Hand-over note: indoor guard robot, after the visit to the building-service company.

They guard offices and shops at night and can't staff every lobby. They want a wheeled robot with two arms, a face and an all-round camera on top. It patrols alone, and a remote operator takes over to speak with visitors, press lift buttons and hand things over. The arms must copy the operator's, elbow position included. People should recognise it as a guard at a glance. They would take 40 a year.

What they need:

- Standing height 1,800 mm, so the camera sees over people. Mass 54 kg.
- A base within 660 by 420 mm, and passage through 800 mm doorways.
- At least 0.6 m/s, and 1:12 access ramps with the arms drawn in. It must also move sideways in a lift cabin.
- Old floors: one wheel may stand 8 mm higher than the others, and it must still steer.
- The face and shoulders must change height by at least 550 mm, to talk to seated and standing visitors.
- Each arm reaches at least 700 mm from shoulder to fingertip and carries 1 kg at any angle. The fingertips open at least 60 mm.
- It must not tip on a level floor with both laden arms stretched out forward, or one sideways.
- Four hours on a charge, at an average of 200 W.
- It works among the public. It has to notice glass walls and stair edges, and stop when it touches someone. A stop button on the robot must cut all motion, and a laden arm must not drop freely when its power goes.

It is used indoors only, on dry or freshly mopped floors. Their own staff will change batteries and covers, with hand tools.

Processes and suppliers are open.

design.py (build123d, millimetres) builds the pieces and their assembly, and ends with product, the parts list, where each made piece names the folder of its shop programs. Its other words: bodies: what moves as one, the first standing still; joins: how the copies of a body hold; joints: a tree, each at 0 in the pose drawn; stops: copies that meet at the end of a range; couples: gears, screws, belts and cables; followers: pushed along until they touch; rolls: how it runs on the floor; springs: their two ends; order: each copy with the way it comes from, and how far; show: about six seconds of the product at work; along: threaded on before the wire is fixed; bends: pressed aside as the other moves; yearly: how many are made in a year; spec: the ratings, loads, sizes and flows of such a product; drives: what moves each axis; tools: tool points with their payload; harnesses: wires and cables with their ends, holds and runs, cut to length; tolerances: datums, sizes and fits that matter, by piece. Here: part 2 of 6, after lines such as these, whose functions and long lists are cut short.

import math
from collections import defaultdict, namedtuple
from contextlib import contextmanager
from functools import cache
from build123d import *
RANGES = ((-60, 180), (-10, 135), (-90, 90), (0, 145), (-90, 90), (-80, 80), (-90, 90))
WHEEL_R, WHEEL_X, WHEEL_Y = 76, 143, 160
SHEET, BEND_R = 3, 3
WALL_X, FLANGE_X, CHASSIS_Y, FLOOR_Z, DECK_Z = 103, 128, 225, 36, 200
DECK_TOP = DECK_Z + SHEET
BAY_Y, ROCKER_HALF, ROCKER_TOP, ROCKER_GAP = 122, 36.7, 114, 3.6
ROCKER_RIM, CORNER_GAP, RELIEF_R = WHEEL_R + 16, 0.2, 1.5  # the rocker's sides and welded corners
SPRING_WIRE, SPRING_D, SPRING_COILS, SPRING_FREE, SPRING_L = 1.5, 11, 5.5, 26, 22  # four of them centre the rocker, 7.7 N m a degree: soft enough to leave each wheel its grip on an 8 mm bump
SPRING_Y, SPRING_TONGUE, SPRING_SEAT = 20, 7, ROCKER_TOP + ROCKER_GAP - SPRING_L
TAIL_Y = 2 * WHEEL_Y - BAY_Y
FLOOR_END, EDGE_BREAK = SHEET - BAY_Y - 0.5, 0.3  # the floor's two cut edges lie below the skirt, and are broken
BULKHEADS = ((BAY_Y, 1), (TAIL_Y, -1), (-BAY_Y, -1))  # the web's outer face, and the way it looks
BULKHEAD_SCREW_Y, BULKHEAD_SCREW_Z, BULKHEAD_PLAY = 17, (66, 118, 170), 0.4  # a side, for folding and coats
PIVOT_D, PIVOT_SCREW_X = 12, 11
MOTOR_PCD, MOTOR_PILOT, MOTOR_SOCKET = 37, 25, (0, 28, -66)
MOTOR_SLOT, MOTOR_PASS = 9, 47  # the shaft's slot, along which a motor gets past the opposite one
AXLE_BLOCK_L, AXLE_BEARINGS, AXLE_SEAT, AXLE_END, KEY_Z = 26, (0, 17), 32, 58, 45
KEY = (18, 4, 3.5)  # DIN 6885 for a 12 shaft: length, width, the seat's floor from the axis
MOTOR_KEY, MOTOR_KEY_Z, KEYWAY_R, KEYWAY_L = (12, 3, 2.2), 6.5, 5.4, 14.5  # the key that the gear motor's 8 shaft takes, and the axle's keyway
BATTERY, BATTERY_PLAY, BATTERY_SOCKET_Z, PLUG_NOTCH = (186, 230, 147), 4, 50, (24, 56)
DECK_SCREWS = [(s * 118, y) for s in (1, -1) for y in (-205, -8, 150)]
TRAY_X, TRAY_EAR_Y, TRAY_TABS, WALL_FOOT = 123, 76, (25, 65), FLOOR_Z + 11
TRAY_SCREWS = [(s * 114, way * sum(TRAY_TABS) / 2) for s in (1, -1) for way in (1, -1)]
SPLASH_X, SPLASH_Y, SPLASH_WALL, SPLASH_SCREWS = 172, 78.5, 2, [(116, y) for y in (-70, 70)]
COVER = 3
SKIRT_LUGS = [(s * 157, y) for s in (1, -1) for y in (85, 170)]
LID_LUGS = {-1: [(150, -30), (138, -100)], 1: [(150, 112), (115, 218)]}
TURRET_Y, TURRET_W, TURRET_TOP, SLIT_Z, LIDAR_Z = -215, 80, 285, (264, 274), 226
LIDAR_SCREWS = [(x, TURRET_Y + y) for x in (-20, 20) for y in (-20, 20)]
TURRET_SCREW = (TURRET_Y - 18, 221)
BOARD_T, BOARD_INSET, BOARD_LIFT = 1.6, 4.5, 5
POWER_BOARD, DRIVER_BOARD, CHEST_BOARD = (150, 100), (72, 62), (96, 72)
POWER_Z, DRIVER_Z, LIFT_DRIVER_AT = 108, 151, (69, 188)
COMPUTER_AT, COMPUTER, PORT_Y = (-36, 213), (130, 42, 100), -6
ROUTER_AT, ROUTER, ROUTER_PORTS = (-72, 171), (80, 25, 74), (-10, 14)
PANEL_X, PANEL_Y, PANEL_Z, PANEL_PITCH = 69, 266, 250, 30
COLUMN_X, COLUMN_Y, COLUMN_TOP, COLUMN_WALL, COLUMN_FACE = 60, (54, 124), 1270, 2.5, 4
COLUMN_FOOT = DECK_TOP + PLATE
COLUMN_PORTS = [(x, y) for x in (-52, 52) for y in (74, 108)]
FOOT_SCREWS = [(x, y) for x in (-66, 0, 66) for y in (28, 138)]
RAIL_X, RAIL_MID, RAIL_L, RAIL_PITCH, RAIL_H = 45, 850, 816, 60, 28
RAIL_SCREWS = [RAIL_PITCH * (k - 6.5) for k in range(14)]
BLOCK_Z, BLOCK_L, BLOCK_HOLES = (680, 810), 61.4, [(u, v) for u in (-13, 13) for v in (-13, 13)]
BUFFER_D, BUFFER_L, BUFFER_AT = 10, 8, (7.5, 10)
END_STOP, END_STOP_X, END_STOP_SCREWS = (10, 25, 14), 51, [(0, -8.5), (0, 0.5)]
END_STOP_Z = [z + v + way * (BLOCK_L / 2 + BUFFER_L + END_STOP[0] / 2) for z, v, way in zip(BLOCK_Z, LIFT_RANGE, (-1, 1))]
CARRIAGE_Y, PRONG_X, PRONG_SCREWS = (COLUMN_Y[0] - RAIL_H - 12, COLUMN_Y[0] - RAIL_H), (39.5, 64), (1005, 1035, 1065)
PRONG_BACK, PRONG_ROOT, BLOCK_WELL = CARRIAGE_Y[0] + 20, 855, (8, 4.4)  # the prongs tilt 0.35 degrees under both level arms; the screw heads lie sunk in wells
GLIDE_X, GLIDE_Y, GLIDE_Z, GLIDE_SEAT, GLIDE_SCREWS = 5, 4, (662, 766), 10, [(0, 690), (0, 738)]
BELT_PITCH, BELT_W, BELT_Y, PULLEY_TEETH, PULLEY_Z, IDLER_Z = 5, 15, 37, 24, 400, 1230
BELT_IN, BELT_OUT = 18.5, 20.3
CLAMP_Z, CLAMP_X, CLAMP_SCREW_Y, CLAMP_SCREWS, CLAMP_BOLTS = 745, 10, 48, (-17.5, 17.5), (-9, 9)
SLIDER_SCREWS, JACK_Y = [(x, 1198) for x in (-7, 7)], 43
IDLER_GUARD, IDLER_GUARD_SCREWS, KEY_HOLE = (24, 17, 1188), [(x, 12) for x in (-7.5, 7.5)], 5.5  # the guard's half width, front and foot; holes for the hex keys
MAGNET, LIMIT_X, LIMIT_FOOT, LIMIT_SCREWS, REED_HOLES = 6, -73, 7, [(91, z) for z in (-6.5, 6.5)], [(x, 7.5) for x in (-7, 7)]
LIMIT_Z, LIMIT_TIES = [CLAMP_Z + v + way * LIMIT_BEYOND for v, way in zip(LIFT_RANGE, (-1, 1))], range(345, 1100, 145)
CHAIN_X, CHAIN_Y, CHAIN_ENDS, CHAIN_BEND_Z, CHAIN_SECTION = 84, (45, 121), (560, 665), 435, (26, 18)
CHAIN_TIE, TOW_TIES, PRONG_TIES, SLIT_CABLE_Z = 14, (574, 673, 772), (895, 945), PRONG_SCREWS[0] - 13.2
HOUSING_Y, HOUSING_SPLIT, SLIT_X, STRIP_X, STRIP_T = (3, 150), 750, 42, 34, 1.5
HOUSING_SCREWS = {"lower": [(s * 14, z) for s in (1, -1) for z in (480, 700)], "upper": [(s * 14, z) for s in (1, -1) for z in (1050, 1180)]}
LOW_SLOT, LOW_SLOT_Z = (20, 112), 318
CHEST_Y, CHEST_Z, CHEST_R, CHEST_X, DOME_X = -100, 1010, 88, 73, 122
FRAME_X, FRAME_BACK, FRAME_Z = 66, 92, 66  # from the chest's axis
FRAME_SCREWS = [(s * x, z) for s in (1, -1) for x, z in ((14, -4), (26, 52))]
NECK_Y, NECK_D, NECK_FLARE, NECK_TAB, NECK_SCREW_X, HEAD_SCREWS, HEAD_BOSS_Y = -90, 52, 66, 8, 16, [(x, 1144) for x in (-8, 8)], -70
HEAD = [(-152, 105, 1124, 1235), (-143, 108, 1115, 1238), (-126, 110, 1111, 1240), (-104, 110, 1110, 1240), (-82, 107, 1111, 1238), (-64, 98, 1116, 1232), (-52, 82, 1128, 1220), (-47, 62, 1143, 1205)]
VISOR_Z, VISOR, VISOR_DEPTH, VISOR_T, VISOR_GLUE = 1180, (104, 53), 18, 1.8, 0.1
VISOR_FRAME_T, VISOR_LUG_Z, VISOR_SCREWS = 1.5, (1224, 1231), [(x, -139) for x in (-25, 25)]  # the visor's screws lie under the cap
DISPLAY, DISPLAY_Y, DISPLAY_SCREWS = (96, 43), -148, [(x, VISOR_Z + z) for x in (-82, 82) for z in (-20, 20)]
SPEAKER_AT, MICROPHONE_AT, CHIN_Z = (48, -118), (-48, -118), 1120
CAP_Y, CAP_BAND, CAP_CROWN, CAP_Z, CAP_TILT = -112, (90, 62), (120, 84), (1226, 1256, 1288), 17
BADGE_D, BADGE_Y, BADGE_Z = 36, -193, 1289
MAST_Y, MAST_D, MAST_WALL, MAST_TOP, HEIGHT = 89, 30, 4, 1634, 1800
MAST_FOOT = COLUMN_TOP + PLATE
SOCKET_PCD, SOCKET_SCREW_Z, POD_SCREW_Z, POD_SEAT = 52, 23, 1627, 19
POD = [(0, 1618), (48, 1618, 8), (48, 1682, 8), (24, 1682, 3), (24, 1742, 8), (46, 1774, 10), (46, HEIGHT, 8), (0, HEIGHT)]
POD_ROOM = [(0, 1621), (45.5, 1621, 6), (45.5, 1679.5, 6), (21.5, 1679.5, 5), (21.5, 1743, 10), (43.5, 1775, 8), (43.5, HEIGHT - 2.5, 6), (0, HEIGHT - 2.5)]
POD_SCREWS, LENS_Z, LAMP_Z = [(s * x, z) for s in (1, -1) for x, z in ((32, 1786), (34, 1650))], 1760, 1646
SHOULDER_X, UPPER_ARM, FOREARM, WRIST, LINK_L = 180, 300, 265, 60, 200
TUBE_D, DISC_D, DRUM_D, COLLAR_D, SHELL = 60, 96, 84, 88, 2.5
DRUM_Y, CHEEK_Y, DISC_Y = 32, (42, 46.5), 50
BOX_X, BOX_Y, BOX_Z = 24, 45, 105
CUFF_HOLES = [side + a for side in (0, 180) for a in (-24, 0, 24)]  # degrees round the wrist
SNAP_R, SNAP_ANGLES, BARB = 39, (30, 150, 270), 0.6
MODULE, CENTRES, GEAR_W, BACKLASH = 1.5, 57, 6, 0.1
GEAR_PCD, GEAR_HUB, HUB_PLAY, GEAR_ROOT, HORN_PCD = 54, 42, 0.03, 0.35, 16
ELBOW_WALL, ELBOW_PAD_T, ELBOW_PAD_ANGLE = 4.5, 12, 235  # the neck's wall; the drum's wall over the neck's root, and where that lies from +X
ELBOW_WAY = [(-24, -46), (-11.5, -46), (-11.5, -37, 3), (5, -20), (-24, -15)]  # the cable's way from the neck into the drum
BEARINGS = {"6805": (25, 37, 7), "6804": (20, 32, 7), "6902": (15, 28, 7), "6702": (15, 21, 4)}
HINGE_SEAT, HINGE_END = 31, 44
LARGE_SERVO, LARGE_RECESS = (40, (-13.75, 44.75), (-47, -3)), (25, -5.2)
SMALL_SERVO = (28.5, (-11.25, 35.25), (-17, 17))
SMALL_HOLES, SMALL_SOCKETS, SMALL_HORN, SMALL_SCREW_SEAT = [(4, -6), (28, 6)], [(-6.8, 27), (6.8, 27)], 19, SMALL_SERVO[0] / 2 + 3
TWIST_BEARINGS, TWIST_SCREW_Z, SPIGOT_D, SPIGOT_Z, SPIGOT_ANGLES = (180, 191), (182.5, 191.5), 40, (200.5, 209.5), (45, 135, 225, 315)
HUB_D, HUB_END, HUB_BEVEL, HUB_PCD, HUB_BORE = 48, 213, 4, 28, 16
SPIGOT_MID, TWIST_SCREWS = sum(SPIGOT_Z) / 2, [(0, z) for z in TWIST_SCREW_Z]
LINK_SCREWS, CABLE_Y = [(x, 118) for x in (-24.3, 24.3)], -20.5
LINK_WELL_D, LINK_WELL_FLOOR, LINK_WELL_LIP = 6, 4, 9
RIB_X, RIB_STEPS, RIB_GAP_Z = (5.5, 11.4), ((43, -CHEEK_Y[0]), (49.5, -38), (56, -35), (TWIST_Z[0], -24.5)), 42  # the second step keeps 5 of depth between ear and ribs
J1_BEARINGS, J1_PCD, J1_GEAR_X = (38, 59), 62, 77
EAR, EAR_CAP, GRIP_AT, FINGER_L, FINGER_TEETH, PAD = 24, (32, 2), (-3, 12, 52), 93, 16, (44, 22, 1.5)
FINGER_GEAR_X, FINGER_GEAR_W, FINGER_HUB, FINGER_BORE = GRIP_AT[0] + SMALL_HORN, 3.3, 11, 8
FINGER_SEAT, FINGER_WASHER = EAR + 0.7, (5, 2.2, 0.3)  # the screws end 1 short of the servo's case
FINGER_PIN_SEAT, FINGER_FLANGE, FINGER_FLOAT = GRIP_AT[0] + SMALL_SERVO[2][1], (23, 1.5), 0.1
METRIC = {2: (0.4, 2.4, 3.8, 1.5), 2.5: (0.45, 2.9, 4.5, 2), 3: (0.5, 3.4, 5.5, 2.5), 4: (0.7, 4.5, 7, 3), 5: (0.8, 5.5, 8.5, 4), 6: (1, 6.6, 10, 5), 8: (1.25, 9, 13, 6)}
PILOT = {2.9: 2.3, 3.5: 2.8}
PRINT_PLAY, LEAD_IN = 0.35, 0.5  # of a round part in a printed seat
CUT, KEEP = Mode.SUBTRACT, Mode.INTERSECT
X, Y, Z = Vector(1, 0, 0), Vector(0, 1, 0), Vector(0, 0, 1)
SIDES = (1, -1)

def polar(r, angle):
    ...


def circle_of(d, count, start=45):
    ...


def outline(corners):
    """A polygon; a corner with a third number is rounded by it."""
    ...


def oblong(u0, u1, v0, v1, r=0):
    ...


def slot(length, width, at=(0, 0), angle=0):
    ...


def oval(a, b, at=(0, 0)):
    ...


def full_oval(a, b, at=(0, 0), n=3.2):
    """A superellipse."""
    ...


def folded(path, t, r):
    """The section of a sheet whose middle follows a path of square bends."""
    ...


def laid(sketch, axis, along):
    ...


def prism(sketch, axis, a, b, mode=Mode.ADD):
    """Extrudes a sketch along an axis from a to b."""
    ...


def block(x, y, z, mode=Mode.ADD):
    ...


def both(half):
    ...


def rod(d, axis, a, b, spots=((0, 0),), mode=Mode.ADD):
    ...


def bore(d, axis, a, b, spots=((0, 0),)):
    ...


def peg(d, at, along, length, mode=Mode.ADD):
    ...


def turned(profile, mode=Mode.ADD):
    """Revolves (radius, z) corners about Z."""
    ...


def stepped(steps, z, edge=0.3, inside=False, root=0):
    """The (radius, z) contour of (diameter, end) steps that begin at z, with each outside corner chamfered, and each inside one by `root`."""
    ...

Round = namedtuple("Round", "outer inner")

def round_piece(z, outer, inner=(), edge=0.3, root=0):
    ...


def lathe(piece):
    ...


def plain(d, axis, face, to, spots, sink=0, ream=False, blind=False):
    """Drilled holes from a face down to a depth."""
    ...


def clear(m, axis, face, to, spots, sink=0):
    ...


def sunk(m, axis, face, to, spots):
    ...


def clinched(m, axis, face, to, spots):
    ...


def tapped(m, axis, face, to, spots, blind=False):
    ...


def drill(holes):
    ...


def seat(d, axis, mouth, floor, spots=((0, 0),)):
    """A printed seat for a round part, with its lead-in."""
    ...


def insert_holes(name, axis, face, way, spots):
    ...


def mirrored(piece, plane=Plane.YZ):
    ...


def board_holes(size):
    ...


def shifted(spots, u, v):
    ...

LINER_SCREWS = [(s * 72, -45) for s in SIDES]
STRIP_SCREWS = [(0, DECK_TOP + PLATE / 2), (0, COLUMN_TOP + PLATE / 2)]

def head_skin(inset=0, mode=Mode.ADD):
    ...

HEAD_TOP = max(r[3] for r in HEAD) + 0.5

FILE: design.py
def make_head_shell():
    with BuildPart() as head:
        head_skin()
        with BuildPart(mode=CUT):  # the room, less the bosses and seats
            head_skin(COVER)
            bore(9, "y", HEAD_BOSS_Y, 0, HEAD_SCREWS)
            bore(8, "y", DISPLAY_Y, 0, DISPLAY_SCREWS)
            bore(10, "z", VISOR_LUG_Z[1], HEAD_TOP, VISOR_SCREWS)
            bore(33, "z", 1100, CHIN_Z + 2, [SPEAKER_AT])
            bore(14, "z", 1100, CHIN_Z + 2, [MICROPHONE_AT])
        rod(40, "z", HEAD_TOP - 2.5, HEAD_TOP, [(0, CAP_Y)])  # flat for the cap's pad
        bore(NECK_D + 0.6, "z", 1100, CHIN_Z + 8, [(0, NECK_Y)])
        bore(PILOT[3.5], "y", HEAD_BOSS_Y, HEAD_BOSS_Y + 12, HEAD_SCREWS)
        bore(PILOT[2.9], "y", DISPLAY_Y, DISPLAY_Y + 10, DISPLAY_SCREWS)
        bore(3.2, "z", VISOR_LUG_Z[1], HEAD_TOP, VISOR_SCREWS)
        bore(6.2, "z", VISOR_LUG_Z[1] + COVER, HEAD_TOP, VISOR_SCREWS)
        bore(28.3, "z", CHIN_Z, CHIN_Z + 3, [SPEAKER_AT])
        bore(24, "z", CHIN_Z - 2, CHIN_Z, [SPEAKER_AT])
        bore(10, "z", CHIN_Z, CHIN_Z + 3, [MICROPHONE_AT])
        bore(4, "z", 1100, CHIN_Z, [SPEAKER_AT, MICROPHONE_AT, *shifted(circle_of(15, 6), *SPEAKER_AT)])
    return head.part


def visor_skin(inset=0, mode=Mode.ADD):
    """The visor's crown, along Z from its rim."""
    rows = ((0, 0), (2.5, 0.3), (9, 0.6), (20, 0.83), (32, 0.95), (44, 1))
    loft([laid(full_oval((VISOR[0] - 1.7 * step) - inset * (1 - rise ** 2), VISOR[1] - step - inset * (1 - rise ** 2)), "z", VISOR_DEPTH * rise - inset * rise ** 0.8) for step, rise in rows], mode=mode)


def make_visor():
    """One smoked pane; the eyes are the display's light behind it."""
    with BuildPart() as visor:
        visor_skin()
        visor_skin(VISOR_T, CUT)
    return visor.part


def make_visor_frame():
    rim, half, z0, z1 = HEAD[0]
    edge = lambda inset: full_oval(half - inset, (z1 - z0) / 2 - inset, (0, (z0 + z1) / 2))
    with BuildPart() as bezel:
        prism(edge(0.5), "y", rim - VISOR_FRAME_T, rim)
        loft([laid(edge(COVER - 0.1), "y", rim), laid(edge(COVER + LEAD_IN), "y", rim + 5)])  # the lip and lugs that enter the head
        prism(edge(COVER + SHELL), "y", rim - VISOR_FRAME_T, rim + 5, CUT)
        for x, y in VISOR_SCREWS:
            block((x - 5, x + 5), (rim - VISOR_FRAME_T, y + 5), VISOR_LUG_Z)
        bore(PILOT[2.9], "z", *VISOR_LUG_Z, VISOR_SCREWS)
    return bezel.part


def cap_skin(inset, mode):
    crown = Pos(0, CAP_Y, CAP_Z[2]) * Rot(-CAP_TILT, 0, 0)
    band, rim = oval(CAP_BAND[0] - inset, CAP_BAND[1] - inset), oval(CAP_CROWN[0] - 2 * inset, CAP_CROWN[1] - 3 * inset)
    prism(Pos(0, CAP_Y) * band, "z", CAP_Z[0] - inset, CAP_Z[1] + inset, mode)
    loft([Pos(0, CAP_Y, CAP_Z[1] + inset) * band, crown * Pos(0, 0, inset / 4) * rim], mode=mode)
    loft([crown * Pos(0, 0, inset / 4) * rim, crown * Pos(0, 0, 5 - inset) * oval(CAP_CROWN[0] - 6 - inset, CAP_CROWN[1] - 6 - 2 * inset)], mode=mode)


def make_cap():
    with BuildPart() as cap:
        cap_skin(0, Mode.ADD)
        extrude(Pos(0, CAP_Y - 42, CAP_Z[0] + 17) * Rot(11, 0, 0) * oval(84, 58), 2.5)  # peak
        prism(oval(CAP_BAND[0] + 1.5, CAP_BAND[1] + 1.5, (0, CAP_Y)), "z", CAP_Z[1] - 10, CAP_Z[1] - 3)  # chin strap
        for s in SIDES:  # its buttons
            peg(9, (s * (CAP_BAND[0] - 1) * 0.8, CAP_Y - (CAP_BAND[1] - 1) * 0.6, CAP_Z[1] - 6.5), (s, -1, 0), 4.5)
        rod(BADGE_D, "y", BADGE_Y, BADGE_Y + 22, [(0, BADGE_Z)])
        cap_skin(2, CUT)
        head_skin(-1, CUT)
        prism(full_oval(VISOR[0] + 2, VISOR[1] + 3, (0, VISOR_Z)), "y", HEAD[0][0] - 24, HEAD[0][0], CUT)
        rod(36, "z", HEAD_TOP + 2, CAP_Z[2] - 2, [(0, CAP_Y)])  # post for the pad
        extrude(Pos(0, CAP_Y, CAP_Z[2]) * Rot(-CAP_TILT, 0, 0) * Pos(0, 0, 4) * oval(21, 21), -12)
        bore(24, "z", HEAD_TOP, CAP_Z[2] - 4, [(0, CAP_Y)])
    return cap.part


BADGE = round_piece(0, [(BADGE_D, 3), (BADGE_D - 10, 4)], [(10, 4)])


def make_badge():
    with BuildPart() as badge:
        lathe(BADGE)
    return badge.part


def pod_half(way):
    with BuildPart() as pod:
        turned(POD)
        with BuildPart(mode=CUT):  # the room, less the mast's collar, the bosses and the camera's cradle
            turned(POD_ROOM)
            bore(MAST_D + 6, "z", POD[0][1], MAST_TOP)
            bore(9, "y", -50, 50, POD_SCREWS)
            block(both(15), (way * 16, way * 50), (LENS_Z - 14, LENS_Z + 14), CUT)
            bore(24 if way < 0 else 12, "y", way * (38 if way < 0 else 15), way * 50, [(0, LAMP_Z if way < 0 else POD_SCREW_Z)])
        block(both(60), (0, way * 60), (0, HEIGHT), KEEP)
        bore(MAST_D + PRINT_PLAY, "z", POD[0][1], MAST_TOP)
        block(both(12.15), both(22.15), (LENS_Z - 11.15, LENS_Z + 11.15), CUT)
        bore(18.4, "y", -50, 50, [(0, LENS_Z)])
        if way < 0:
            bore(PILOT[2.9], "y", -11, 0, POD_SCREWS)
            bore(16 + PRINT_PLAY, "y", -50, -30, [(0, LAMP_Z)])
            bore(21, "y", -50, -45, [(0, LAMP_Z)])
        else:
            bore(3.2, "y", 0, 50, POD_SCREWS)
            bore(6.2, "y", 4, 50, POD_SCREWS)
            bore(3.4, "y", 0, 50, [(0, POD_SCREW_Z)])
            bore(6.5, "y", POD_SEAT, 50, [(0, POD_SCREW_Z)])
            block(both(22.5), (3, 5.5), (1698, 1703))  # tie bar
    return pod.part


def make_front_pod():
    return pod_half(-1)


def make_rear_pod():
    return pod_half(1)


# ================================================================ Arm shells

GEAR_SCREWS, HUB_SCREWS = circle_of(GEAR_PCD, 6, 30), circle_of(HUB_PCD, 4)
DRUM_SCREWS = [(v, u) for u, v in GEAR_SCREWS]


def link_shell(s):
    """Half the cover of an upper arm or forearm: cheek and half tube; on +Y with the servo's box."""
    r, half = TUBE_D / 2, LARGE_SERVO[0] / 2 + 0.15
    with BuildPart() as shell:
        rod(TUBE_D, "z", 20, LINK_L - 0.3)
        if s > 0:
            with BuildPart() as box:
                block(both(BOX_X), (0, BOX_Y), (20, BOX_Z))
                fillet(box.edges().filter_by(Axis.Y) + box.edges().group_by(Axis.Y)[-1], 3)
        else:  # the blend from the cheek into the tube
            loft([laid(oblong(-x, x, -y, -12, 8), "z", z) for z, x, y in ((30, 23, 46), (52, 20, 40.5), (88, 9, 29.5))])
        block(both(r), (0, s * DISC_Y), (0, LINK_L), KEEP)
        bore(DRUM_D + (6 if s > 0 else 2), "y", *both(DRUM_Y))  # the box shell goes on over the wheel
        rod(DISC_D, "y", s * DRUM_Y, s * DISC_Y)
        with BuildPart(mode=CUT):  # the room, less ribs and bosses
            rod(TUBE_D - 2 * SHELL, "z", 0, LINK_L)
            rod(DISC_D - 2 * SHELL, "y", s * (DRUM_Y - 0.5 * (s > 0)), s * CHEEK_Y[0])
            if s > 0:
                block(both(BOX_X - SHELL), (0, CHEEK_Y[0]), (0, BOX_Z - SHELL))
            for u in SIDES:
                for z in (74, 94):
                    block((u * half, u * r), (-17, 27), (z, z + 3), CUT)
            bore(8, "y", -r, r, LINK_SCREWS)
        if s < 0:  # room for the frame's ribs
            for end, y in RIB_STEPS[1:3]:
                block(both(RIB_X[1] + 0.5), (y - 0.5, 0), (0, end + 0.5), CUT)
        seat(BEARINGS["6805"][0], "y", s * CHEEK_Y[0], s * HINGE_END)
        bore(5.5, "y", 0, s * DISC_Y)
        bore(DISC_D - 2 * SHELL, "y", s * CHEEK_Y[1], s * DISC_Y)
        for a in SNAP_ANGLES:
            prism(Rot(0, 0, a) * oblong(SNAP_R - 2.5, SNAP_R, -4.3, 4.3), "y", s * CHEEK_Y[0], s * DISC_Y, CUT)
        for at in TWIST_SCREWS:  # the metal parts set the link's length, and these slots take up the print's scatter
            prism(slot(4.6, 3.4, at, 90), "y", 0, s * r, CUT)
            prism(slot(7.4, 6.2, at, 90), "y", s * (r - 1), s * r, CUT)
        if s > 0:
            bore(3.2, "y", 0, r, LINK_SCREWS)
            bore(LINK_WELL_D, "y", LINK_WELL_FLOOR, r, LINK_SCREWS)
            for x, z in LINK_SCREWS:  # each well opens sideways where its outer wall would run out to a feather edge
                prism(slot(2 * LINK_WELL_D, LINK_WELL_D, (x + math.copysign(LINK_WELL_D / 2, x), z)), "y", LINK_WELL_LIP, r, CUT)
        else:
            bore(PILOT[2.9], "y", -11, 0, LINK_SCREWS)
    return shell.part


def make_link_box_shell():
    return link_shell(1)


def make_link_plain_shell():
    return link_shell(-1)


def make_joint_disc():
    hook = CHEEK_Y[0] - DISC_Y
    with BuildPart() as disc:
        rod(DISC_D, "z", 0, 2)
        fillet(disc.edges().group_by(Axis.Z)[-1], 1.2)
        for a in SNAP_ANGLES:  # snap legs, whose 45 degree backs take up the print's scatter and let the disc be prised off
            leg = outline(shifted([(-1.2, 0), (-1.2, hook - 2.6), (-0.4, hook - 2.6), (BARB, hook - BARB - 0.2), (BARB, hook - BARB), (-0.1, hook + 0.1), (-0.1, 0)], SNAP_R, 0))
            extrude(Rot(0, 0, a) * (Plane.XZ * leg), 4, both=True)
    return disc.part


def drum_outside():
    rod(DRUM_D, "y", *both(DRUM_Y - 1))
    rod(68, "y", *both(DRUM_Y))


def drum_inside(sweep, pad=None):
    """Hollows a drum but for a pad, with the seats of wheel and flange and the cable's slot, which spans the link's sweep from +Z toward +X."""
    with BuildPart() as room:
        rod(DRUM_D - 2 * COVER, "y", -25, 27)
        bore(10, "y", 21, 27, DRUM_SCREWS)
        if pad:
            prism(pad, "y", *both(DRUM_Y), CUT)
    add(room.part, mode=CUT)
    for s in SIDES:  # both seats are bored in one pass, so that the bearings stand in line
        drill(plain(GEAR_HUB, "y", s * DRUM_Y, 0, [(0, 0)], GEAR_HUB + 2 * LEAD_IN))
    insert_holes("Insert M4", "y", DRUM_Y, -1, DRUM_SCREWS)
    bore(PILOT[2.9], "y", -DRUM_Y, -25, circle_of(GEAR_PCD, 3, 90))
    fan = [polar(DRUM_D / 2 + 2, 90 - sweep[0] + 6 - (sweep[1] - sweep[0] + 12) * k / 8) for k in range(9)]
    prism(outline([(0, 0), *fan]), "y", CABLE_Y - 4, CABLE_Y + 5, CUT)


def hub_ribs(length, top):
    """Leaves, in a neck's room, the ribs that the twist hub is screwed to; the piece's origin lies `length` from the hinge before."""
    for a in (45, 135):
        prism(slot(TUBE_D + 10, 11, angle=a), "z", HUB_END - length, top, CUT)


def hub_seat(length):
    r, mouth, floor = (HUB_D + PRINT_PLAY) / 2, SPIGOT_Z[0] - length, HUB_END - length
    turned([(0, mouth), (r + LEAD_IN, mouth), (r, mouth + LEAD_IN), (r, floor - HUB_BEVEL), (r - HUB_BEVEL, floor), (0, floor)], CUT)
    turned([(TUBE_D / 2 + u, floor - 3 + v) for u, v in ((-0.5, 0), (1, 0), (1, 0.8), (-0.5, 0.8))], CUT)  # the collar's seam
    bore(HUB_BORE + 2, "z", floor, floor + 15)
    insert_holes("Insert M4", "z", floor, 1, HUB_SCREWS)
    for a in SPIGOT_ANGLES:
        peg(7, (*polar(20, a), SPIGOT_MID - length), (*polar(1, a), 0), 12, CUT)


@cache
def lead_clip():
    with BuildPart(mode=Mode.PRIVATE) as clip:  # the servo lead snaps in from +X
        rod(4.8, "z", -3, 3)
        bore(2.3, "z", -3, 3)
        block((0, 3), both(0.75), both(3), CUT)
    return clip.part


def scoop(gap):
    """What the forearm takes of the elbow's neck when it is fully bent."""
    along, across = Vector(polar(1, 90 - RANGES[3][1])), Vector(polar(1, -RANGES[3][1]))
    prism(outline([tuple(along * u + across * v)[:2] for u, v in ((0, gap), (130, gap), (130, -30), (0, -30))]), "y", -40, 40, CUT)


@cache
def make_left_elbow():
    with BuildPart() as elbow:
        rod(TUBE_D, "z", SPIGOT_Z[0] - UPPER_ARM, -10)
        scoop(TUBE_D / 2 + 1)
        drum_outside()
        with BuildPart(mode=CUT):
            rod(TUBE_D - 2 * ELBOW_WALL, "z", HUB_END + COVER - UPPER_ARM, -43)
            hub_ribs(UPPER_ARM, -75)
            scoop(TUBE_D / 2 + 1 + COVER)
            prism(outline(ELBOW_WAY), "y", *both(12))
        block((-20.8, -18.8), both(21), (-55, -49))
        with Locations((-17, -4, -52)):
            add(lead_clip())
        drum_inside(RANGES[3], Rot(0, 0, ELBOW_PAD_ANGLE) * oblong(DRUM_D / 2 - ELBOW_PAD_T, DRUM_D / 2, *both(DRUM_D / 2)))  # the pad leads the neck's load to both ends of the drum
        hub_seat(UPPER_ARM)
    return elbow.part


def make_right_elbow():
    return mirrored(make_left_elbow())


@cache
def make_left_shoulder():
    """The drum of J2, with its collar toward +X."""
    start, end = DISC_D / 2 + 1, SHOULDER_X - J1_GEAR_X - GEAR_W
    with BuildPart() as shoulder:
        rod(COLLAR_D, "x", start, end)
        fillet(shoulder.edges().group_by(Axis.X)[0], 2)
        prism(oblong(*both(DRUM_Y - 1.5), -32, 23, 10), "x", 0, start)
        drum_outside()
        with BuildPart(mode=CUT):
            rod(COLLAR_D - 2 * COVER, "x", start + 5, end - 5)
            bore(11, "x", end - 12, end, GEAR_SCREWS)
            prism(oblong(-24, 24, -27, 19, 7), "x", 20, start + 5)
        seat(GEAR_HUB, "x", end, end - 6)
        block((49, 53), both(26), (4, 6))  # bar and finger for a cable tie
        block((49, 62), (-7, -3), (4, 6))
        insert_holes("Insert M4", "x", end, -1, GEAR_SCREWS)
        drum_inside((-RANGES[1][1], -RANGES[1][0]))
    return shoulder.part


def make_right_shoulder():
    return mirrored(make_left_shoulder())


def ear_holes(axis, z=0):
    """The screw holes of a fork on a small servo's horn and idler, and the lead-in between its tips."""
    spots = shifted(circle_of(HORN_PCD, 4), 0, z)
    bore(2.4, axis, *both(EAR), spots)
    for s in SIDES:
        bore(4.2, axis, s * (SMALL_HORN + 3), s * (EAR + EAR_CAP[1]), spots)
    lead_in = [(s * (SMALL_HORN + u), z + v) for s, u, v in ((-1, -0.5, 14), (1, -0.5, 14), (1, 1, 20), (-1, 1, 20))]
    prism(outline(lead_in), "x" if axis == "y" else "y", *both(EAR), CUT)


def make_wrist_yoke():
    floor = -33
    with BuildPart() as yoke:
        turned([(0, SPIGOT_Z[0] - FOREARM), (TUBE_D / 2, SPIGOT_Z[0] - FOREARM), (TUBE_D / 2, 20), (0, 20)])
        with BuildPart(mode=CUT):  # leaves the two ears
            block(both(40), both(40), (floor, 30))
            for s in SIDES:
                prism(slot(98, 38, (0, -30), 90), "y", s * SMALL_HORN, s * EAR, CUT)
        for s in SIDES:
            rod(EAR_CAP[0], "y", s * EAR, s * (EAR + EAR_CAP[1]))
        with BuildPart(mode=CUT):
            rod(TUBE_D - 2 * COVER, "z", HUB_END + COVER - FOREARM, floor - 4)
            hub_ribs(FOREARM, floor - 4)
        for a in CUFF_HOLES:
            peg(3, (*polar(TUBE_D / 2 + 1, a), floor - 7), (*polar(-1, a), 0), COVER + 2, CUT)
        prism(oblong(-7, 7, -50, floor - 4, 2), "y", 20, 32, CUT)  # the cable's way out
        block(both(16.5), (21, 25), (-48.2, -46.2))
        with Locations(Plane((0, 23, -44.4), x_dir=Z, z_dir=Y)):
            add(lead_clip())
        hub_seat(FOREARM)
        ear_holes("y")
    return yoke.part


def servo_screw_holes(axis, spots):
    bore(2.9, axis, *both(EAR), spots)
    for s in SIDES:
        bore(5, axis, s * SMALL_SCREW_SEAT, s * (EAR + 1), spots)


def servo_pocket(axis, mouth, floor, place=Location()):
    """The pocket for a small servo, with its lead-in."""
    edge = lambda play: place * oblong(*both(SMALL_SERVO[0] / 2 + play), SMALL_SERVO[1][0] - play, SMALL_SERVO[1][1] + play, 2.35 + play)
    prism(edge(0.15), axis, mouth, floor, CUT)
    loft([laid(edge(0.15 + LEAD_IN), axis, mouth), laid(edge(0.05), axis, mouth + math.copysign(LEAD_IN + 0.1, floor - mouth))], ruled=True, mode=CUT)


def make_wrist_link():
    half, wall = SMALL_HORN - 0.7, SMALL_SERVO[1][1] + 3
    with BuildPart() as link:
        prism(outline([(-18, -14, 7), (18, -14, 7), (EAR, 22), (EAR, 90), (-EAR, 90), (-EAR, 22)]), "y", *both(half))
        prism(slot(200, 2 * half, (0, WRIST + half - 100), 90), "x", *both(EAR), KEEP)
        block(both(SMALL_HORN), both(half), (wall, 90), CUT)
        servo_pocket("y", half, -half)
        block(both(EAR), (-half - 1.5, -SMALL_SERVO[2][1] - 0.2), (23, wall))  # covers the servo's front
        servo_screw_holes("x", [(-z, y) for y, z in SMALL_HOLES])
        ear_holes("x", WRIST)
    return link.part

def make_palm():
    half, side, (x, y, z) = SMALL_HORN - 0.7, SMALL_SERVO[0] / 2, GRIP_AT
    with BuildPart() as palm:
        prism(outline([(-17.5, -14, 7), (17.5, -14, 7), (17.5, 25), (26, 33.5, 4), (26, z + side + 3, 5), (-26, z + side + 3, 5), (-26, 33.5, 4), (-17.5, 25)]), "x", -half, SMALL_HORN)
        block((half, EAR), both(30), (-20, 24), CUT)  # runs between the wrist link's ears
        servo_pocket("x", -half, SMALL_SERVO[2][1] + 0.1)
        bore(22, "x", 0, half)
        servo_pocket("x", -half, FINGER_PIN_SEAT + 0.1, Pos(y, z - 0.1) * Rot(0, 0, 90))
        block((FINGER_GEAR_X - 0.5, SMALL_HORN), both(30), (z - 14, z + 14), CUT)  # the gears' room
        prism(slot(2 * y + FINGER_FLANGE[0] + 0.6, FINGER_FLANGE[0] + 0.6, (0, z)), "x", FINGER_PIN_SEAT - 0.2, SMALL_HORN, CUT)
        servo_screw_holes("y", [(v, u) for u, v in SMALL_HOLES])
        bore(2.9, "z", z, z + 20, [(x + v, y - u) for u, v in SMALL_HOLES])
    return palm.part


IDLE_GEAR_TURN = 180 / FINGER_TEETH
FINGER_SCREWS = {1: circle_of(HORN_PCD, 4), -1: circle_of(HORN_PCD, 4, IDLE_GEAR_TURN)}


def finger(s):
    """A shell finger that turns about X and opens toward s * Y; its cheek on +X is screwed to a gear."""
    face, cheek = PAD[2] + 0.1 - GRIP_AT[1], FINGER_GEAR_X + FINGER_GEAR_W
    side = lambda corners: outline([(s * c[0], *c[1:]) for c in corners])
    with BuildPart() as part:
        prism(side([(face, FINGER_L), (face + 3, FINGER_L), (29, 30, 8), (30, 4, 2), (21, 4, 2), (19, 24, 5), (-3, 27), (-6, FINGER_L - 30), (face, FINGER_L - PAD[1] - 1)]), "x", *both(EAR))
        prism(side([(-12, FINGER_L - PAD[1] - 2), (3, FINGER_L - PAD[1] - 2), (26.5, 29, 6), (27.5, 0), (-12, 0)]), "x", SHELL - EAR, cheek, CUT)
        prism(outline([(-4, FINGER_L - 20, 1), (4, FINGER_L - 20, 1), (7, FINGER_L - 4, 1), (-7, FINGER_L - 4, 1)]), "y", -20, 20, CUT)  # the pad shows through the tip
        prism(side([(6, -10), (24, 5), (24, 28), (-3, 28), (-3, 10)]), "x", cheek, EAR)
        rod(2 * GRIP_AT[1] - 0.6, "x", cheek, FINGER_SEAT)
        prism(side([(28, 8), (38, 9, 2), (38, 17, 2), (28, 20)]), "x", -9, 9)  # knuckle for pressing buttons
        bore(METRIC[2][1], "x", 0, FINGER_SEAT, FINGER_SCREWS[s])
        seat(FINGER_HUB, "x", cheek, FINGER_SEAT)
        prism(side([(15.2, 52), (20, 52), (20, 52.8), (14.7, 52.8)]), "x", *both(EAR), CUT)  # the seam across its back
    return part.part


def make_driven_finger():
    return finger(1)


def make_idle_finger():
    return finger(-1)


def make_finger_pad():
    with BuildPart() as pad:
        prism(oblong(*both(PAD[0] / 2), *both(PAD[1] / 2), 2), "z", 0, PAD[2])
    return pad.part


# ================================================================ Chassis and running gear


def motor_holes(y):
    return [h for s in SIDES for h in clear(4, "x", s * WALL_X, s * (WALL_X - SHEET), shifted(circle_of(MOTOR_PCD, 4), y, WHEEL_R))]


def wall_holes(s):
    wall = ("x", s * WALL_X, s * (WALL_X - SHEET))
    boards = [p for y in (-WHEEL_Y - 26, WHEEL_Y) for p in shifted(board_holes(DRIVER_BOARD), y, DRIVER_Z)]
    return tapped(3, *wall, boards + shifted(board_holes(POWER_BOARD), 0, POWER_Z) * (s > 0))


CHASSIS_HOLES = wall_holes(1) + wall_holes(-1) + clinched(5, "z", DECK_Z, DECK_Z - SHEET, DECK_SCREWS) + clinched(5, "z", FLOOR_Z + SHEET, FLOOR_Z + 2 * SHEET, TRAY_SCREWS)
BULKHEAD_SCREWS = [(y - way * BULKHEAD_SCREW_Y, z) for y, way in BULKHEADS for z in BULKHEAD_SCREW_Z]


def spring_tongues(y, z, way):
    """On the edges of both walls; each stands in the end of a rocker spring."""
    half = SPRING_TONGUE / 2
    for s in SIDES:
        for v in (y - SPRING_Y, y + SPRING_Y):
            prism(outline([(v - half, z), (v + half, z), (v + half, z + way * SPRING_TONGUE, 2), (v - half, z + way * SPRING_TONGUE, 2)]), "x", s * (WALL_X - SHEET), s * WALL_X)


def make_chassis():
    wall, top, floor = WALL_X - SHEET / 2, DECK_Z - SHEET / 2, FLOOR_Z + SHEET / 2
    with BuildPart() as chassis:
        prism(folded([(-FLANGE_X, top), (-wall, top), (-wall, floor), (wall, floor), (wall, top), (FLANGE_X, top)], SHEET, BEND_R), "y", *both(CHASSIS_Y))
        prism(oblong(BAY_Y, TAIL_Y, 0, ROCKER_TOP + ROCKER_GAP, 3), "x", *both(FLANGE_X), CUT)  # the rocker's place; its upper edge is the stop
        spring_tongues(WHEEL_Y, SPRING_SEAT + SPRING_L, -1)
        block(both(FLANGE_X), (FLOOR_END, CHASSIS_Y), (0, WALL_FOOT), CUT)  # battery and rocker come from below
        for s in SIDES:
            for way in SIDES:  # tabs for the battery's tray
                prism(folded([(s * wall, WALL_FOOT), (s * wall, floor + SHEET), (s * TRAY_X, floor + SHEET)], SHEET, BEND_R), "y", *(way * y for y in TRAY_TABS))
        prism(oblong(-80, 80, 70, 165, 15), "x", -WALL_X, 0, CUT)
        prism(oblong(*both(PLUG_NOTCH[0] / 2), 0, PLUG_NOTCH[1], 3), "x", 0, WALL_X, CUT)  # the battery's plug is reached from below
        bore(MOTOR_PILOT + 0.2, "x", *both(WALL_X), [(-WHEEL_Y, WHEEL_R)])
        prism(slot(MOTOR_PASS + MOTOR_SLOT, MOTOR_SLOT, (-WHEEL_Y - MOTOR_PASS / 2, WHEEL_R)), "x", *both(WALL_X), CUT)
        bore(3.6, "x", *both(WALL_X), BULKHEAD_SCREWS)
        bore(5.5, "z", DECK_Z - SHEET, DECK_Z, [(s * x, y) for s in SIDES for x, y in LID_LUGS[1][1:]])
        drill(motor_holes(-WHEEL_Y) + CHASSIS_HOLES)
    return chassis.part


TRAY_HOLES = tapped(4, "z", FLOOR_Z, FLOOR_Z + SHEET, SPLASH_SCREWS)


def make_battery_tray():
    """A flat plate under the chassis' tabs, so nothing nests. With the robot on blocks, the splash guard off and the plug pulled, four screws let the battery down."""
    end = [(TRAY_X, TRAY_EAR_Y, 4), (WALL_X, TRAY_EAR_Y, 1), (WALL_X, BATTERY[1] / 2, 6)]
    side = [(x, -y, r) for x, y, r in end[::-1]] + end
    with BuildPart() as tray:
        prism(outline(side + [(-x, -y, r) for x, y, r in side]), "z", FLOOR_Z, FLOOR_Z + SHEET)
        prism(oblong(-70, 70, -90, 90, 15), "z", FLOOR_Z, FLOOR_Z + SHEET, CUT)
        bore(6.5, "z", FLOOR_Z, FLOOR_Z + SHEET, TRAY_SCREWS)  # wide, for the folds' scatter
        drill(TRAY_HOLES)
    return tray.part


def make_splash_guard():
    """Shuts the power board and the battery's lead off from wheels and floor. It is open at the top, for cables and warm air."""
    wall, top, low, inner = WALL_X + 0.5, DECK_Z - SHEET - BEND_R, FLOOR_Z - COVER, SPLASH_Y - SPLASH_WALL
    with BuildPart() as guard:
        prism(outline([(wall + 1, low), (SPLASH_X, low, 6), (SPLASH_X, top - 26), (SPLASH_X - 32, top), (wall, top), (wall, WALL_FOOT)]), "y", *both(SPLASH_Y))
        prism(oblong(0, SPLASH_X - SPLASH_WALL, FLOOR_Z, DECK_Z, 3), "y", *both(inner), CUT)
        block((0, TRAY_X - 3), both(TRAY_TABS[1] - 8), (low, FLOOR_Z), CUT)  # clears the tray's screws
        bore(METRIC[4][1], "z", low, FLOOR_Z, SPLASH_SCREWS)
        bore(3, "z", low, FLOOR_Z, [(SPLASH_X - 9, 0)])  # drain
    return guard.part


PIVOT_SCREWS, BULKHEAD_X = [(s * PIVOT_SCREW_X, WHEEL_R) for s in SIDES], WALL_X - SHEET - BULKHEAD_PLAY
BULKHEAD_HOLES = [*(h for s in SIDES for h in tapped(3, "x", s * BULKHEAD_X, s * (BULKHEAD_X - SHEET), [(-BULKHEAD_SCREW_Y, z) for z in BULKHEAD_SCREW_Z])),
                  *tapped(3, "y", -SHEET, 0, PIVOT_SCREWS), *plain(PIVOT_D, "y", 0, -SHEET, [(0, WHEEL_R)], ream=True)]


def make_bulkhead():
    x, y = BULKHEAD_X - SHEET / 2, -SHEET / 2
    with BuildPart() as bulkhead:
        prism(folded([(-x, -26), (-x, y), (x, y), (x, -26)], SHEET, BEND_R), "z", FLOOR_Z + 8, DECK_Z - 10)
        prism(oblong(-74, 74, 108, 174, 10), "y", -SHEET, 0, CUT)
        drill(BULKHEAD_HOLES)
    return bulkhead.part


ROCKER_HOLES = [h for s in SIDES for h in plain(14, "y", s * ROCKER_HALF, s * (ROCKER_HALF - SHEET), [(0, WHEEL_R)], ream=True)]


def make_rocker():
    """A tray whose four corners are welded from outside, so that its sides brace the walls that carry the wheels."""
    x, y, floor, flat = WALL_X - SHEET / 2, ROCKER_HALF - SHEET / 2, FLOOR_Z + SHEET / 2, SHEET + BEND_R + 2
    with BuildPart() as rocker:
        prism(folded([(-x, ROCKER_TOP), (-x, floor), (x, floor), (x, ROCKER_TOP)], SHEET, BEND_R), "y", *both(ROCKER_HALF - flat))
        prism(folded([(-y, ROCKER_RIM), (-y, floor), (y, floor), (y, ROCKER_RIM)], SHEET, BEND_R), "x", *both(WALL_X - flat))
        for s in SIDES:  # above the reliefs, walls and sides meet corner to corner
            block((s * (WALL_X - SHEET), s * WALL_X), both(ROCKER_HALF - SHEET - CORNER_GAP), (FLOOR_Z + flat, ROCKER_TOP))
            block(both(WALL_X - SHEET - CORNER_GAP), (s * (ROCKER_HALF - SHEET), s * ROCKER_HALF), (FLOOR_Z + flat, ROCKER_RIM))
        reliefs = [Vector(s * (WALL_X - flat), way * (ROCKER_HALF - flat), FLOOR_Z + flat) for s in SIDES for way in SIDES]
        across = rocker.edges().filter_by(lambda e: math.isclose(e.length, SHEET))
        fillet([e for e in across for at in reliefs if (at - e @ 0).cross(e % 0).length < 0.01], RELIEF_R)  # each relief's three inside corners
        bore(MOTOR_PILOT + 0.2, "x", *both(WALL_X), [(0, WHEEL_R)])
        block(both(WALL_X), both(MOTOR_SLOT / 2), (WHEEL_R, ROCKER_TOP), CUT)
        for s in SIDES:
            block(both(WALL_X), (s * (SPRING_Y - SPRING_D / 2 - 1), s * ROCKER_HALF), (SPRING_SEAT, ROCKER_TOP), CUT)
        spring_tongues(0, SPRING_SEAT, 1)
        drill(motor_holes(0) + ROCKER_HOLES)
    return rocker.part


def make_rocker_spring():
    return ring(SPRING_D, SPRING_D - 2 * SPRING_WIRE, 0, SPRING_L)


PIN_L = TAIL_Y - BAY_Y + 2 * SHEET
ROCKER_PIN = round_piece(-3, [(30, 0), (PIVOT_D - 0.04, PIN_L)])
ROCKER_PIN_HOLES = clear(3, "z", -3, 0, [(x, 0) for x, _ in PIVOT_SCREWS])


def turned_and_drilled(profile, holes=()):
    with BuildPart() as piece:
        lathe(profile)
        if holes:
            drill(holes)
    return piece.part


def make_rocker_pin():
    return turned_and_drilled(ROCKER_PIN, ROCKER_PIN_HOLES)


AXLE_BLOCK = round_piece(0, [(46, AXLE_BLOCK_L)], [(BEARINGS["6902"][1], AXLE_BLOCK_L - 2), (24, AXLE_BLOCK_L)])
AXLE_BLOCK_HOLES = clear(4, "z", AXLE_BLOCK_L, 0, circle_of(MOTOR_PCD, 4))


def make_axle_block():
    return turned_and_drilled(AXLE_BLOCK, AXLE_BLOCK_HOLES)


AXLE = Round(stepped([(15, 7), (19, AXLE_BEARINGS[1]), (15, AXLE_SEAT), (11.98, AXLE_END)], 0), [(0, 0), (0, AXLE_END)])
AXLE_HOLES = plain(8, "z", 0, 19, [(0, 0)], ream=True, blind=True) + tapped(5, "z", AXLE_END, AXLE_END - 13, [(0, 0)], blind=True) + plain(4, "x", 9.5, 3, [(0, KEYWAY_L)])


def make_wheel_axle():
    with BuildPart() as axle:
        lathe(AXLE)
        prism(slot(*KEY[:2], (0, KEY_Z), 90), "y", KEY[2], 8, CUT)
        block((0, KEYWAY_R), both(MOTOR_KEY[1] / 2), (0, KEYWAY_L), CUT)  # runs out into the cross hole
        drill(AXLE_HOLES)
    return axle.part


COMPUTER_SCREWS, ROUTER_SCREWS = [(-50, 0), (50, 0)], [(-18, 0), (18, 0)]
PANEL_SCREWS = [(PANEL_X + x, PANEL_Y - 34) for x in (-31, 31)]
LID_SCREWS = [(s * x, y) for s in SIDES for x, y in LID_LUGS[-1] + LID_LUGS[1]]
DECK_HOLES = clinched(6, "z", DECK_TOP, DECK_Z, FOOT_SCREWS) + tapped(3, "z", DECK_TOP, DECK_Z, LID_SCREWS + LINER_SCREWS + PANEL_SCREWS + shifted(board_holes(DRIVER_BOARD), *LIFT_DRIVER_AT))


def make_deck():
    edge = [(36, -245, 10), (36, -226, 5), (166, -226, 70), (166, -16, 4), (130, -16, 10), (130, 72, 10), (166, 72, 4), (166, 222, 20), (118, PANEL_Y, 20)]
    with BuildPart() as deck:
        prism(outline(edge + [(-x, y, r) for x, y, r in edge[::-1]]), "z", DECK_Z, DECK_TOP)
        for window in ((-56, 56, -110, -10), (36, 94, -200, -135), (-94, -36, -200, -135), (-22, 30, 158, 186)):  # lightening and cable ways
            prism(oblong(*window, 10), "z", DECK_Z, DECK_TOP, CUT)
        bore(METRIC[5][1], "z", DECK_Z, DECK_TOP, DECK_SCREWS)
        bore(4.2, "z", DECK_Z, DECK_TOP, [(x, s * y) for x, y in SKIRT_LUGS for s in SIDES])
        bore(3.5, "z", DECK_Z, DECK_TOP, LIDAR_SCREWS + shifted(COMPUTER_SCREWS, *COMPUTER_AT) + shifted(ROUTER_SCREWS, *ROUTER_AT))
        drill(DECK_HOLES)
    return deck.part


def make_switch_panel():
    with BuildPart() as panel:
        prism(folded([(PANEL_Y - 41, DECK_TOP + 1), (PANEL_Y - 1, DECK_TOP + 1), (PANEL_Y - 1, PANEL_Z + 20)], 2, 2), "x", PANEL_X - 38, PANEL_X + 38)
        bore(19.2, "y", PANEL_Y - 2, PANEL_Y, [(PANEL_X - PANEL_PITCH / 2, PANEL_Z)])
        bore(16.2, "y", PANEL_Y - 2, PANEL_Y, [(PANEL_X + PANEL_PITCH / 2, PANEL_Z)])  # GX16 socket
        bore(3.4, "z", DECK_TOP, DECK_TOP + 2, PANEL_SCREWS)
    return panel.part


def make_lidar_stand():
    with BuildPart() as stand:
        prism(oblong(-26, 26, TURRET_Y - 26, TURRET_Y + 26, 6), "z", DECK_TOP, LIDAR_Z)
        block(both(TURRET_W / 2 - SHELL), (TURRET_SCREW[0] - 5, TURRET_SCREW[0] + 5), (DECK_TOP + 12, LIDAR_Z))
        bore(44, "z", DECK_TOP, LIDAR_Z, [(0, TURRET_Y)])
        block(both(10), (TURRET_Y, 0), (DECK_TOP, DECK_TOP + 14), CUT)  # cable way
        bore(3.4, "z", DECK_TOP, LIDAR_Z, LIDAR_SCREWS)
        for s in SIDES:
            bore(PILOT[2.9], "x", s * (TURRET_W / 2 - 11), s * TURRET_W / 2, [TURRET_SCREW])
    return stand.part


def board(size):
    with BuildPart() as pcb:
        block(both(size[0] / 2), both(size[1] / 2), (0, BOARD_T))
        bore(3.2, "z", 0, BOARD_T, board_holes(size))
    return pcb.part


def board_spacer(size, props=()):
    u, v = board_holes(size)[0]
    with BuildPart() as spacer:
        prism(oblong(*both(u + 2), *both(v + 2), 2), "z", 0, 1.5)
        prism(oblong(*both(u - 2), *both(v - 2)), "z", 0, 1.5, CUT)
        rod(7, "z", 0, BOARD_LIFT, board_holes(size) + [(along, s * v) for along in props for s in SIDES])
        bore(3.4, "z", 0, BOARD_LIFT, board_holes(size))
    return spacer.part


def make_power_board():
    return board(POWER_BOARD)


def make_driver_board():
    return board(DRIVER_BOARD)


def make_chest_board():
    return board(CHEST_BOARD)


def make_power_board_spacer():
    return board_spacer(POWER_BOARD, [-3])  # two props bear the push on fuses and plugs


def make_driver_board_spacer():
    return board_spacer(DRIVER_BOARD)


def make_chest_board_spacer():
    return board_spacer(CHEST_BOARD)


# ================================================================ Column and lift

ANCHOR_SCREWS = [(91, CHAIN_ENDS[1] + z) for z in (-16, 16)]
CAMERA_SCREWS = [(x, LOW_SLOT_Z) for x in (-20, 20)]
MAST_CABLE_HOLE = (-28, 345)
FRONT = ("y", COLUMN_Y[0], COLUMN_Y[0] + COLUMN_FACE)
RIB = ("y", COLUMN_Y[0], COLUMN_Y[0] + 8)
BACK = ("y", COLUMN_Y[1], COLUMN_Y[1] - COLUMN_WALL)
SPINE = ("y", COLUMN_Y[1], COLUMN_Y[1] - 5)
COLUMN_HOLES = [*tapped(4, *RIB, [(s * RAIL_X, z) for s in SIDES for z in [RAIL_MID + z for z in RAIL_SCREWS]] + [(s * (END_STOP_X + v), z) for s in SIDES for z in END_STOP_Z for _, v in END_STOP_SCREWS]),
                *plain(MOTOR_PILOT, *FRONT, [(0, PULLEY_Z)]), *clear(4, *FRONT, shifted(circle_of(MOTOR_PCD, 4), 0, PULLEY_Z)),
                *tapped(4, *FRONT, SLIDER_SCREWS + CAMERA_SCREWS), *plain(16, *FRONT, [(0, IDLER_Z)]), *plain(48, *SPINE, [(0, PULLEY_Z)]), *plain(16, *BACK, [MAST_CABLE_HOLE]),
                *tapped(4, *SPINE, HOUSING_SCREWS["lower"] + HOUSING_SCREWS["upper"]),
                *tapped(4, "x", COLUMN_X, COLUMN_X - 5, ANCHOR_SCREWS), *tapped(4, "x", -COLUMN_X, 5 - COLUMN_X, [p for z in LIMIT_Z for p in shifted(LIMIT_SCREWS, 0, z)]),
                *tapped(8, "z", COLUMN_FOOT, COLUMN_FOOT + 19, COLUMN_PORTS), *tapped(8, "z", COLUMN_TOP, COLUMN_TOP - 19, COLUMN_PORTS)]


def column_section():
    """A box with ribs under the rails and screws, and four screw channels."""
    x, (y0, y1) = COLUMN_X - COLUMN_WALL, COLUMN_Y
    room = [(37, y0 + COLUMN_FACE, 1), (39, y0 + 8, 1), (x, y0 + 8, 1), (x, 84, 1), (x - 2.5, 86, 1), (x - 2.5, 96, 1), (x, 98, 1), (x, y1 - COLUMN_WALL, 1), (19.5, y1 - COLUMN_WALL, 1), (18, y1 - 5, 1)]
    with BuildSketch(mode=Mode.PRIVATE) as section:
        add(oblong(*both(COLUMN_X), y0, y1, 3))
        add(outline(room + [(-u, v, r) for u, v, r in room[::-1]]), mode=CUT)
        with Locations(*COLUMN_PORTS):
            Circle(6.5)
            Circle((8 - METRIC[8][0]) / 2, mode=CUT)
        with Locations(*[(u - math.copysign(5, u), v) for u, v in COLUMN_PORTS]):
            Rectangle(6, 3.4, mode=CUT)
    return section.sketch


def make_column():
    with BuildPart() as column:
        prism(column_section(), "z", COLUMN_FOOT, COLUMN_TOP)
        drill(COLUMN_HOLES)
    return column.part


def tongue(y):
    """Reaches forward to the centre strip."""
    return [(-13, y, 5), (-13, STRIP_T, 2), (13, STRIP_T, 2), (13, y, 5)]


COLUMN_FOOT_HOLES = clear(8, "z", DECK_TOP, COLUMN_FOOT, COLUMN_PORTS, sink=18) + clear(6, "z", DECK_TOP, COLUMN_FOOT, FOOT_SCREWS) + tapped(4, "y", STRIP_T, STRIP_T + 9, STRIP_SCREWS[:1], blind=True)
SOCKET_SCREWS = circle_of(SOCKET_PCD, 4)
COLUMN_HEAD_HOLES = [*clear(8, "z", MAST_FOOT, COLUMN_TOP, COLUMN_PORTS, sink=18), *clear(5, "z", MAST_FOOT, COLUMN_TOP, [(0, JACK_Y)]), *plain(3.9, "z", MAST_FOOT, COLUMN_TOP, IDLER_GUARD_SCREWS),
                     *tapped(4, "z", MAST_FOOT, COLUMN_TOP, shifted(SOCKET_SCREWS, 0, MAST_Y)), *tapped(4, "y", STRIP_T, STRIP_T + 9, STRIP_SCREWS[1:], blind=True)]


def make_column_foot():
    with BuildPart() as foot:
        prism(outline([(80, 14, 10), (80, 154, 10), (-80, 154, 10), (-80, 14, 10), *tongue(14)]), "z", DECK_TOP, COLUMN_FOOT)
        drill(COLUMN_FOOT_HOLES)
    return foot.part


def make_column_head():
    with BuildPart() as head:
        prism(outline([(65, 44, 8), (65, 123, 10), (-65, 123, 10), (-65, 44, 8), *tongue(44)]), "z", COLUMN_TOP, MAST_FOOT)
        bore(MAST_D - 5, "z", COLUMN_TOP, MAST_FOOT, [(0, MAST_Y)])
        drill(COLUMN_HEAD_HOLES)
    return head.part


END_STOP_HOLES = clear(4, "z", END_STOP[2], 0, END_STOP_SCREWS) + tapped(4, "x", *both(END_STOP[0] / 2), [BUFFER_AT])


def make_end_stop():
    """Shuts a rail's end, and holds a buffer in the rail block's way."""
    with BuildPart() as stop:
        block(both(END_STOP[0] / 2), both(END_STOP[1] / 2), (0, END_STOP[2]))
        drill(END_STOP_HOLES)
    return stop.part


CARRIAGE_X, CARRIAGE_MID, FORK_X, FORK_Z = 65, sum(CARRIAGE_Y) / 2, IDLER_GUARD[0] + 2, (BLOCK_Z[0] - 22, BLOCK_Z[1] - 40, PRONG_ROOT + 23)
PRONG_BOLTS = [((CARRIAGE_Y[0] + PRONG_BACK) / 2, z) for z in PRONG_SCREWS]
BLOCK_SCREWS = [(s * RAIL_X + u, z + v) for s in SIDES for z in BLOCK_Z for u, v in BLOCK_HOLES]
TOW_SCREWS = [(58, z) for z in (724, 760)]
CARRIAGE_HOLES = [*clear(4, "y", *CARRIAGE_Y, BLOCK_SCREWS), *clear(5, "y", *CARRIAGE_Y, [(CLAMP_X, CLAMP_Z + z) for z in CLAMP_BOLTS]), *tapped(4, "y", *CARRIAGE_Y, TOW_SCREWS),
                  *plain(MAGNET + 0.1, "x", -CARRIAGE_X, MAGNET - CARRIAGE_X, [(CARRIAGE_MID, CLAMP_Z)], blind=True),
                  *tapped(3, "y", CARRIAGE_Y[0], CARRIAGE_Y[0] + 7.5, GLIDE_SCREWS, blind=True), *(h for s in SIDES for h in sunk(5, "x", s * PRONG_X[1], s * PRONG_X[0], PRONG_BOLTS))]


def carriage_blank():
    (low, crotch, neck), top = FORK_Z, PRONG_SCREWS[-1] + 10
    notch = [(PRONG_X[0] + x, SLIT_CABLE_Z + z, 2) for x, z in ((0, 6), (3, 3), (3, -8), (0, -20))]  # for the cables
    edge = [(CARRIAGE_X, low, 5), (CARRIAGE_X, PRONG_ROOT + 5, 8), (PRONG_X[1], neck, 8), (PRONG_X[1], top, 4), (PRONG_X[0], top, 1), *notch, (PRONG_X[0], neck), (FORK_X, PRONG_ROOT + 5, 10), (FORK_X, crotch, 10)]
    with BuildPart() as blank:
        prism(outline(edge + [(-c[0], *c[1:]) for c in edge[::-1]]), "y", CARRIAGE_Y[0], PRONG_BACK)
    return blank.part


def make_carriage():
    """A fork: its prongs pass the idler and the column's head, and carry the chest above the housing. Where they pass its top they are parallel, and close no gap."""
    with BuildPart() as carriage:
        add(carriage_blank())
        block(both(CARRIAGE_X), (CARRIAGE_Y[1], PRONG_BACK), (0, PRONG_ROOT), CUT)
        block(both(PRONG_X[0]), (CARRIAGE_Y[1], PRONG_BACK), (0, FORK_Z[2]), CUT)
        bore(BLOCK_WELL[0], "y", CARRIAGE_Y[0], CARRIAGE_Y[0] + BLOCK_WELL[1], BLOCK_SCREWS)
        drill(CARRIAGE_HOLES)
    return carriage.part


def make_strip_glide():
    """A nylon runner. The centre strip, if it is pushed in, meets this while its flanges are still 2.5 off the carriage."""
    (low, high), back = GLIDE_Z, CARRIAGE_Y[0]
    with BuildPart() as glide:
        prism(outline([(back, low), (back, high), (GLIDE_Y + 3, high, 1), (GLIDE_Y, high - 12, 20), (GLIDE_Y, low + 12, 20), (GLIDE_Y + 3, low, 1)]), "x", *both(GLIDE_X))
        bore(METRIC[3][1], "y", GLIDE_Y, back, GLIDE_SCREWS)
        bore(6.2, "y", GLIDE_Y, GLIDE_SEAT, GLIDE_SCREWS)
    return glide.part


BRACKET_Y = CHEST_Y + FRAME_BACK
CHEST_BRACKET_HOLES = [*(h for s in SIDES for h in clinched(5, "x", s * PRONG_X[0], s * (PRONG_X[0] - SHEET), PRONG_BOLTS)),
                       *clinched(5, "y", BRACKET_Y, BRACKET_Y + SHEET, shifted(FRAME_SCREWS, 0, CHEST_Z))]


def make_chest_bracket():
    x, y, end = PRONG_X[0] - SHEET / 2, BRACKET_Y + SHEET / 2, PRONG_BOLTS[0][0] + 7.5
    with BuildPart() as bracket:
        prism(folded([(-x, end), (-x, y), (x, y), (x, end)], SHEET, BEND_R), "z", PRONG_SCREWS[0] - 10, PRONG_SCREWS[-1] + 10)
        bore(3.5, "x", *both(PRONG_X[0]), [(11, SLIT_CABLE_Z + 8.2)])  # for a cable tie
        drill(CHEST_BRACKET_HOLES)
    return bracket.part


CLAMP = ((2, BELT_OUT), (CARRIAGE_Y[1], 53), both(25))
CLAMP_HEEL, CLAMP_GROOVES, GROOVE_END, GROOVE_DEPTH = 51, [BELT_PITCH * k for k in range(-4, 5)], 43.5, 2.2
BELT_CLAMP_HOLES = tapped(3, "x", BELT_IN, BELT_IN - 8, [(CLAMP_SCREW_Y, z) for z in CLAMP_SCREWS], blind=True) + tapped(5, "y", CLAMP[1][0], CLAMP[1][0] + 10, [(CLAMP_X, z) for z in CLAMP_BOLTS], blind=True)
CLAMP_PLATE_HOLES = clear(3, "x", BELT_OUT + SHEET, BELT_OUT, [(CLAMP_SCREW_Y, z) for z in CLAMP_SCREWS])


def make_belt_clamp():
    with BuildPart() as clamp:
        block(*CLAMP)
        block((BELT_IN, BELT_OUT), (0, CLAMP_HEEL), both(30), CUT)
        for z in CLAMP_GROOVES:  # the belt's teeth lie here
            prism(slot(43, 3, (GROOVE_END - 20, z)), "x", BELT_IN - GROOVE_DEPTH, BELT_IN, CUT)
        drill(BELT_CLAMP_HOLES)
    return clamp.part


def make_clamp_plate():
    with BuildPart() as plate:
        prism(oblong(CLAMP[1][0] + 2, CLAMP[1][1], *CLAMP[2], 2), "x", BELT_OUT, BELT_OUT + SHEET)
        drill(CLAMP_PLATE_HOLES)
    return plate.part


SLIDER, SLIDER_FACE, SLIDER_LUG, SLIDER_SLOT = (both(14), (37, COLUMN_Y[0]), (1187, 1262)), 48, 1254, (12.5, 4.5)
IDLER_HALF = SLIDER_FACE - BELT_Y
SLIDER_HOLES = tapped(6, "y", SLIDER_FACE, COLUMN_Y[0], [(0, IDLER_Z)]) + tapped(5, "z", SLIDER[2][1], SLIDER_LUG, [(0, JACK_Y)])


def make_idler_slider():
    with BuildPart() as slider:
        block(*SLIDER)
        block(both(20), (0, SLIDER_FACE), (0, SLIDER_LUG), CUT)
        for at in SLIDER_SCREWS:  # the belt is tightened along these
            prism(slot(*SLIDER_SLOT, at, 90), "y", SLIDER_FACE, COLUMN_Y[0], CUT)
        drill(SLIDER_HOLES)
    return slider.part
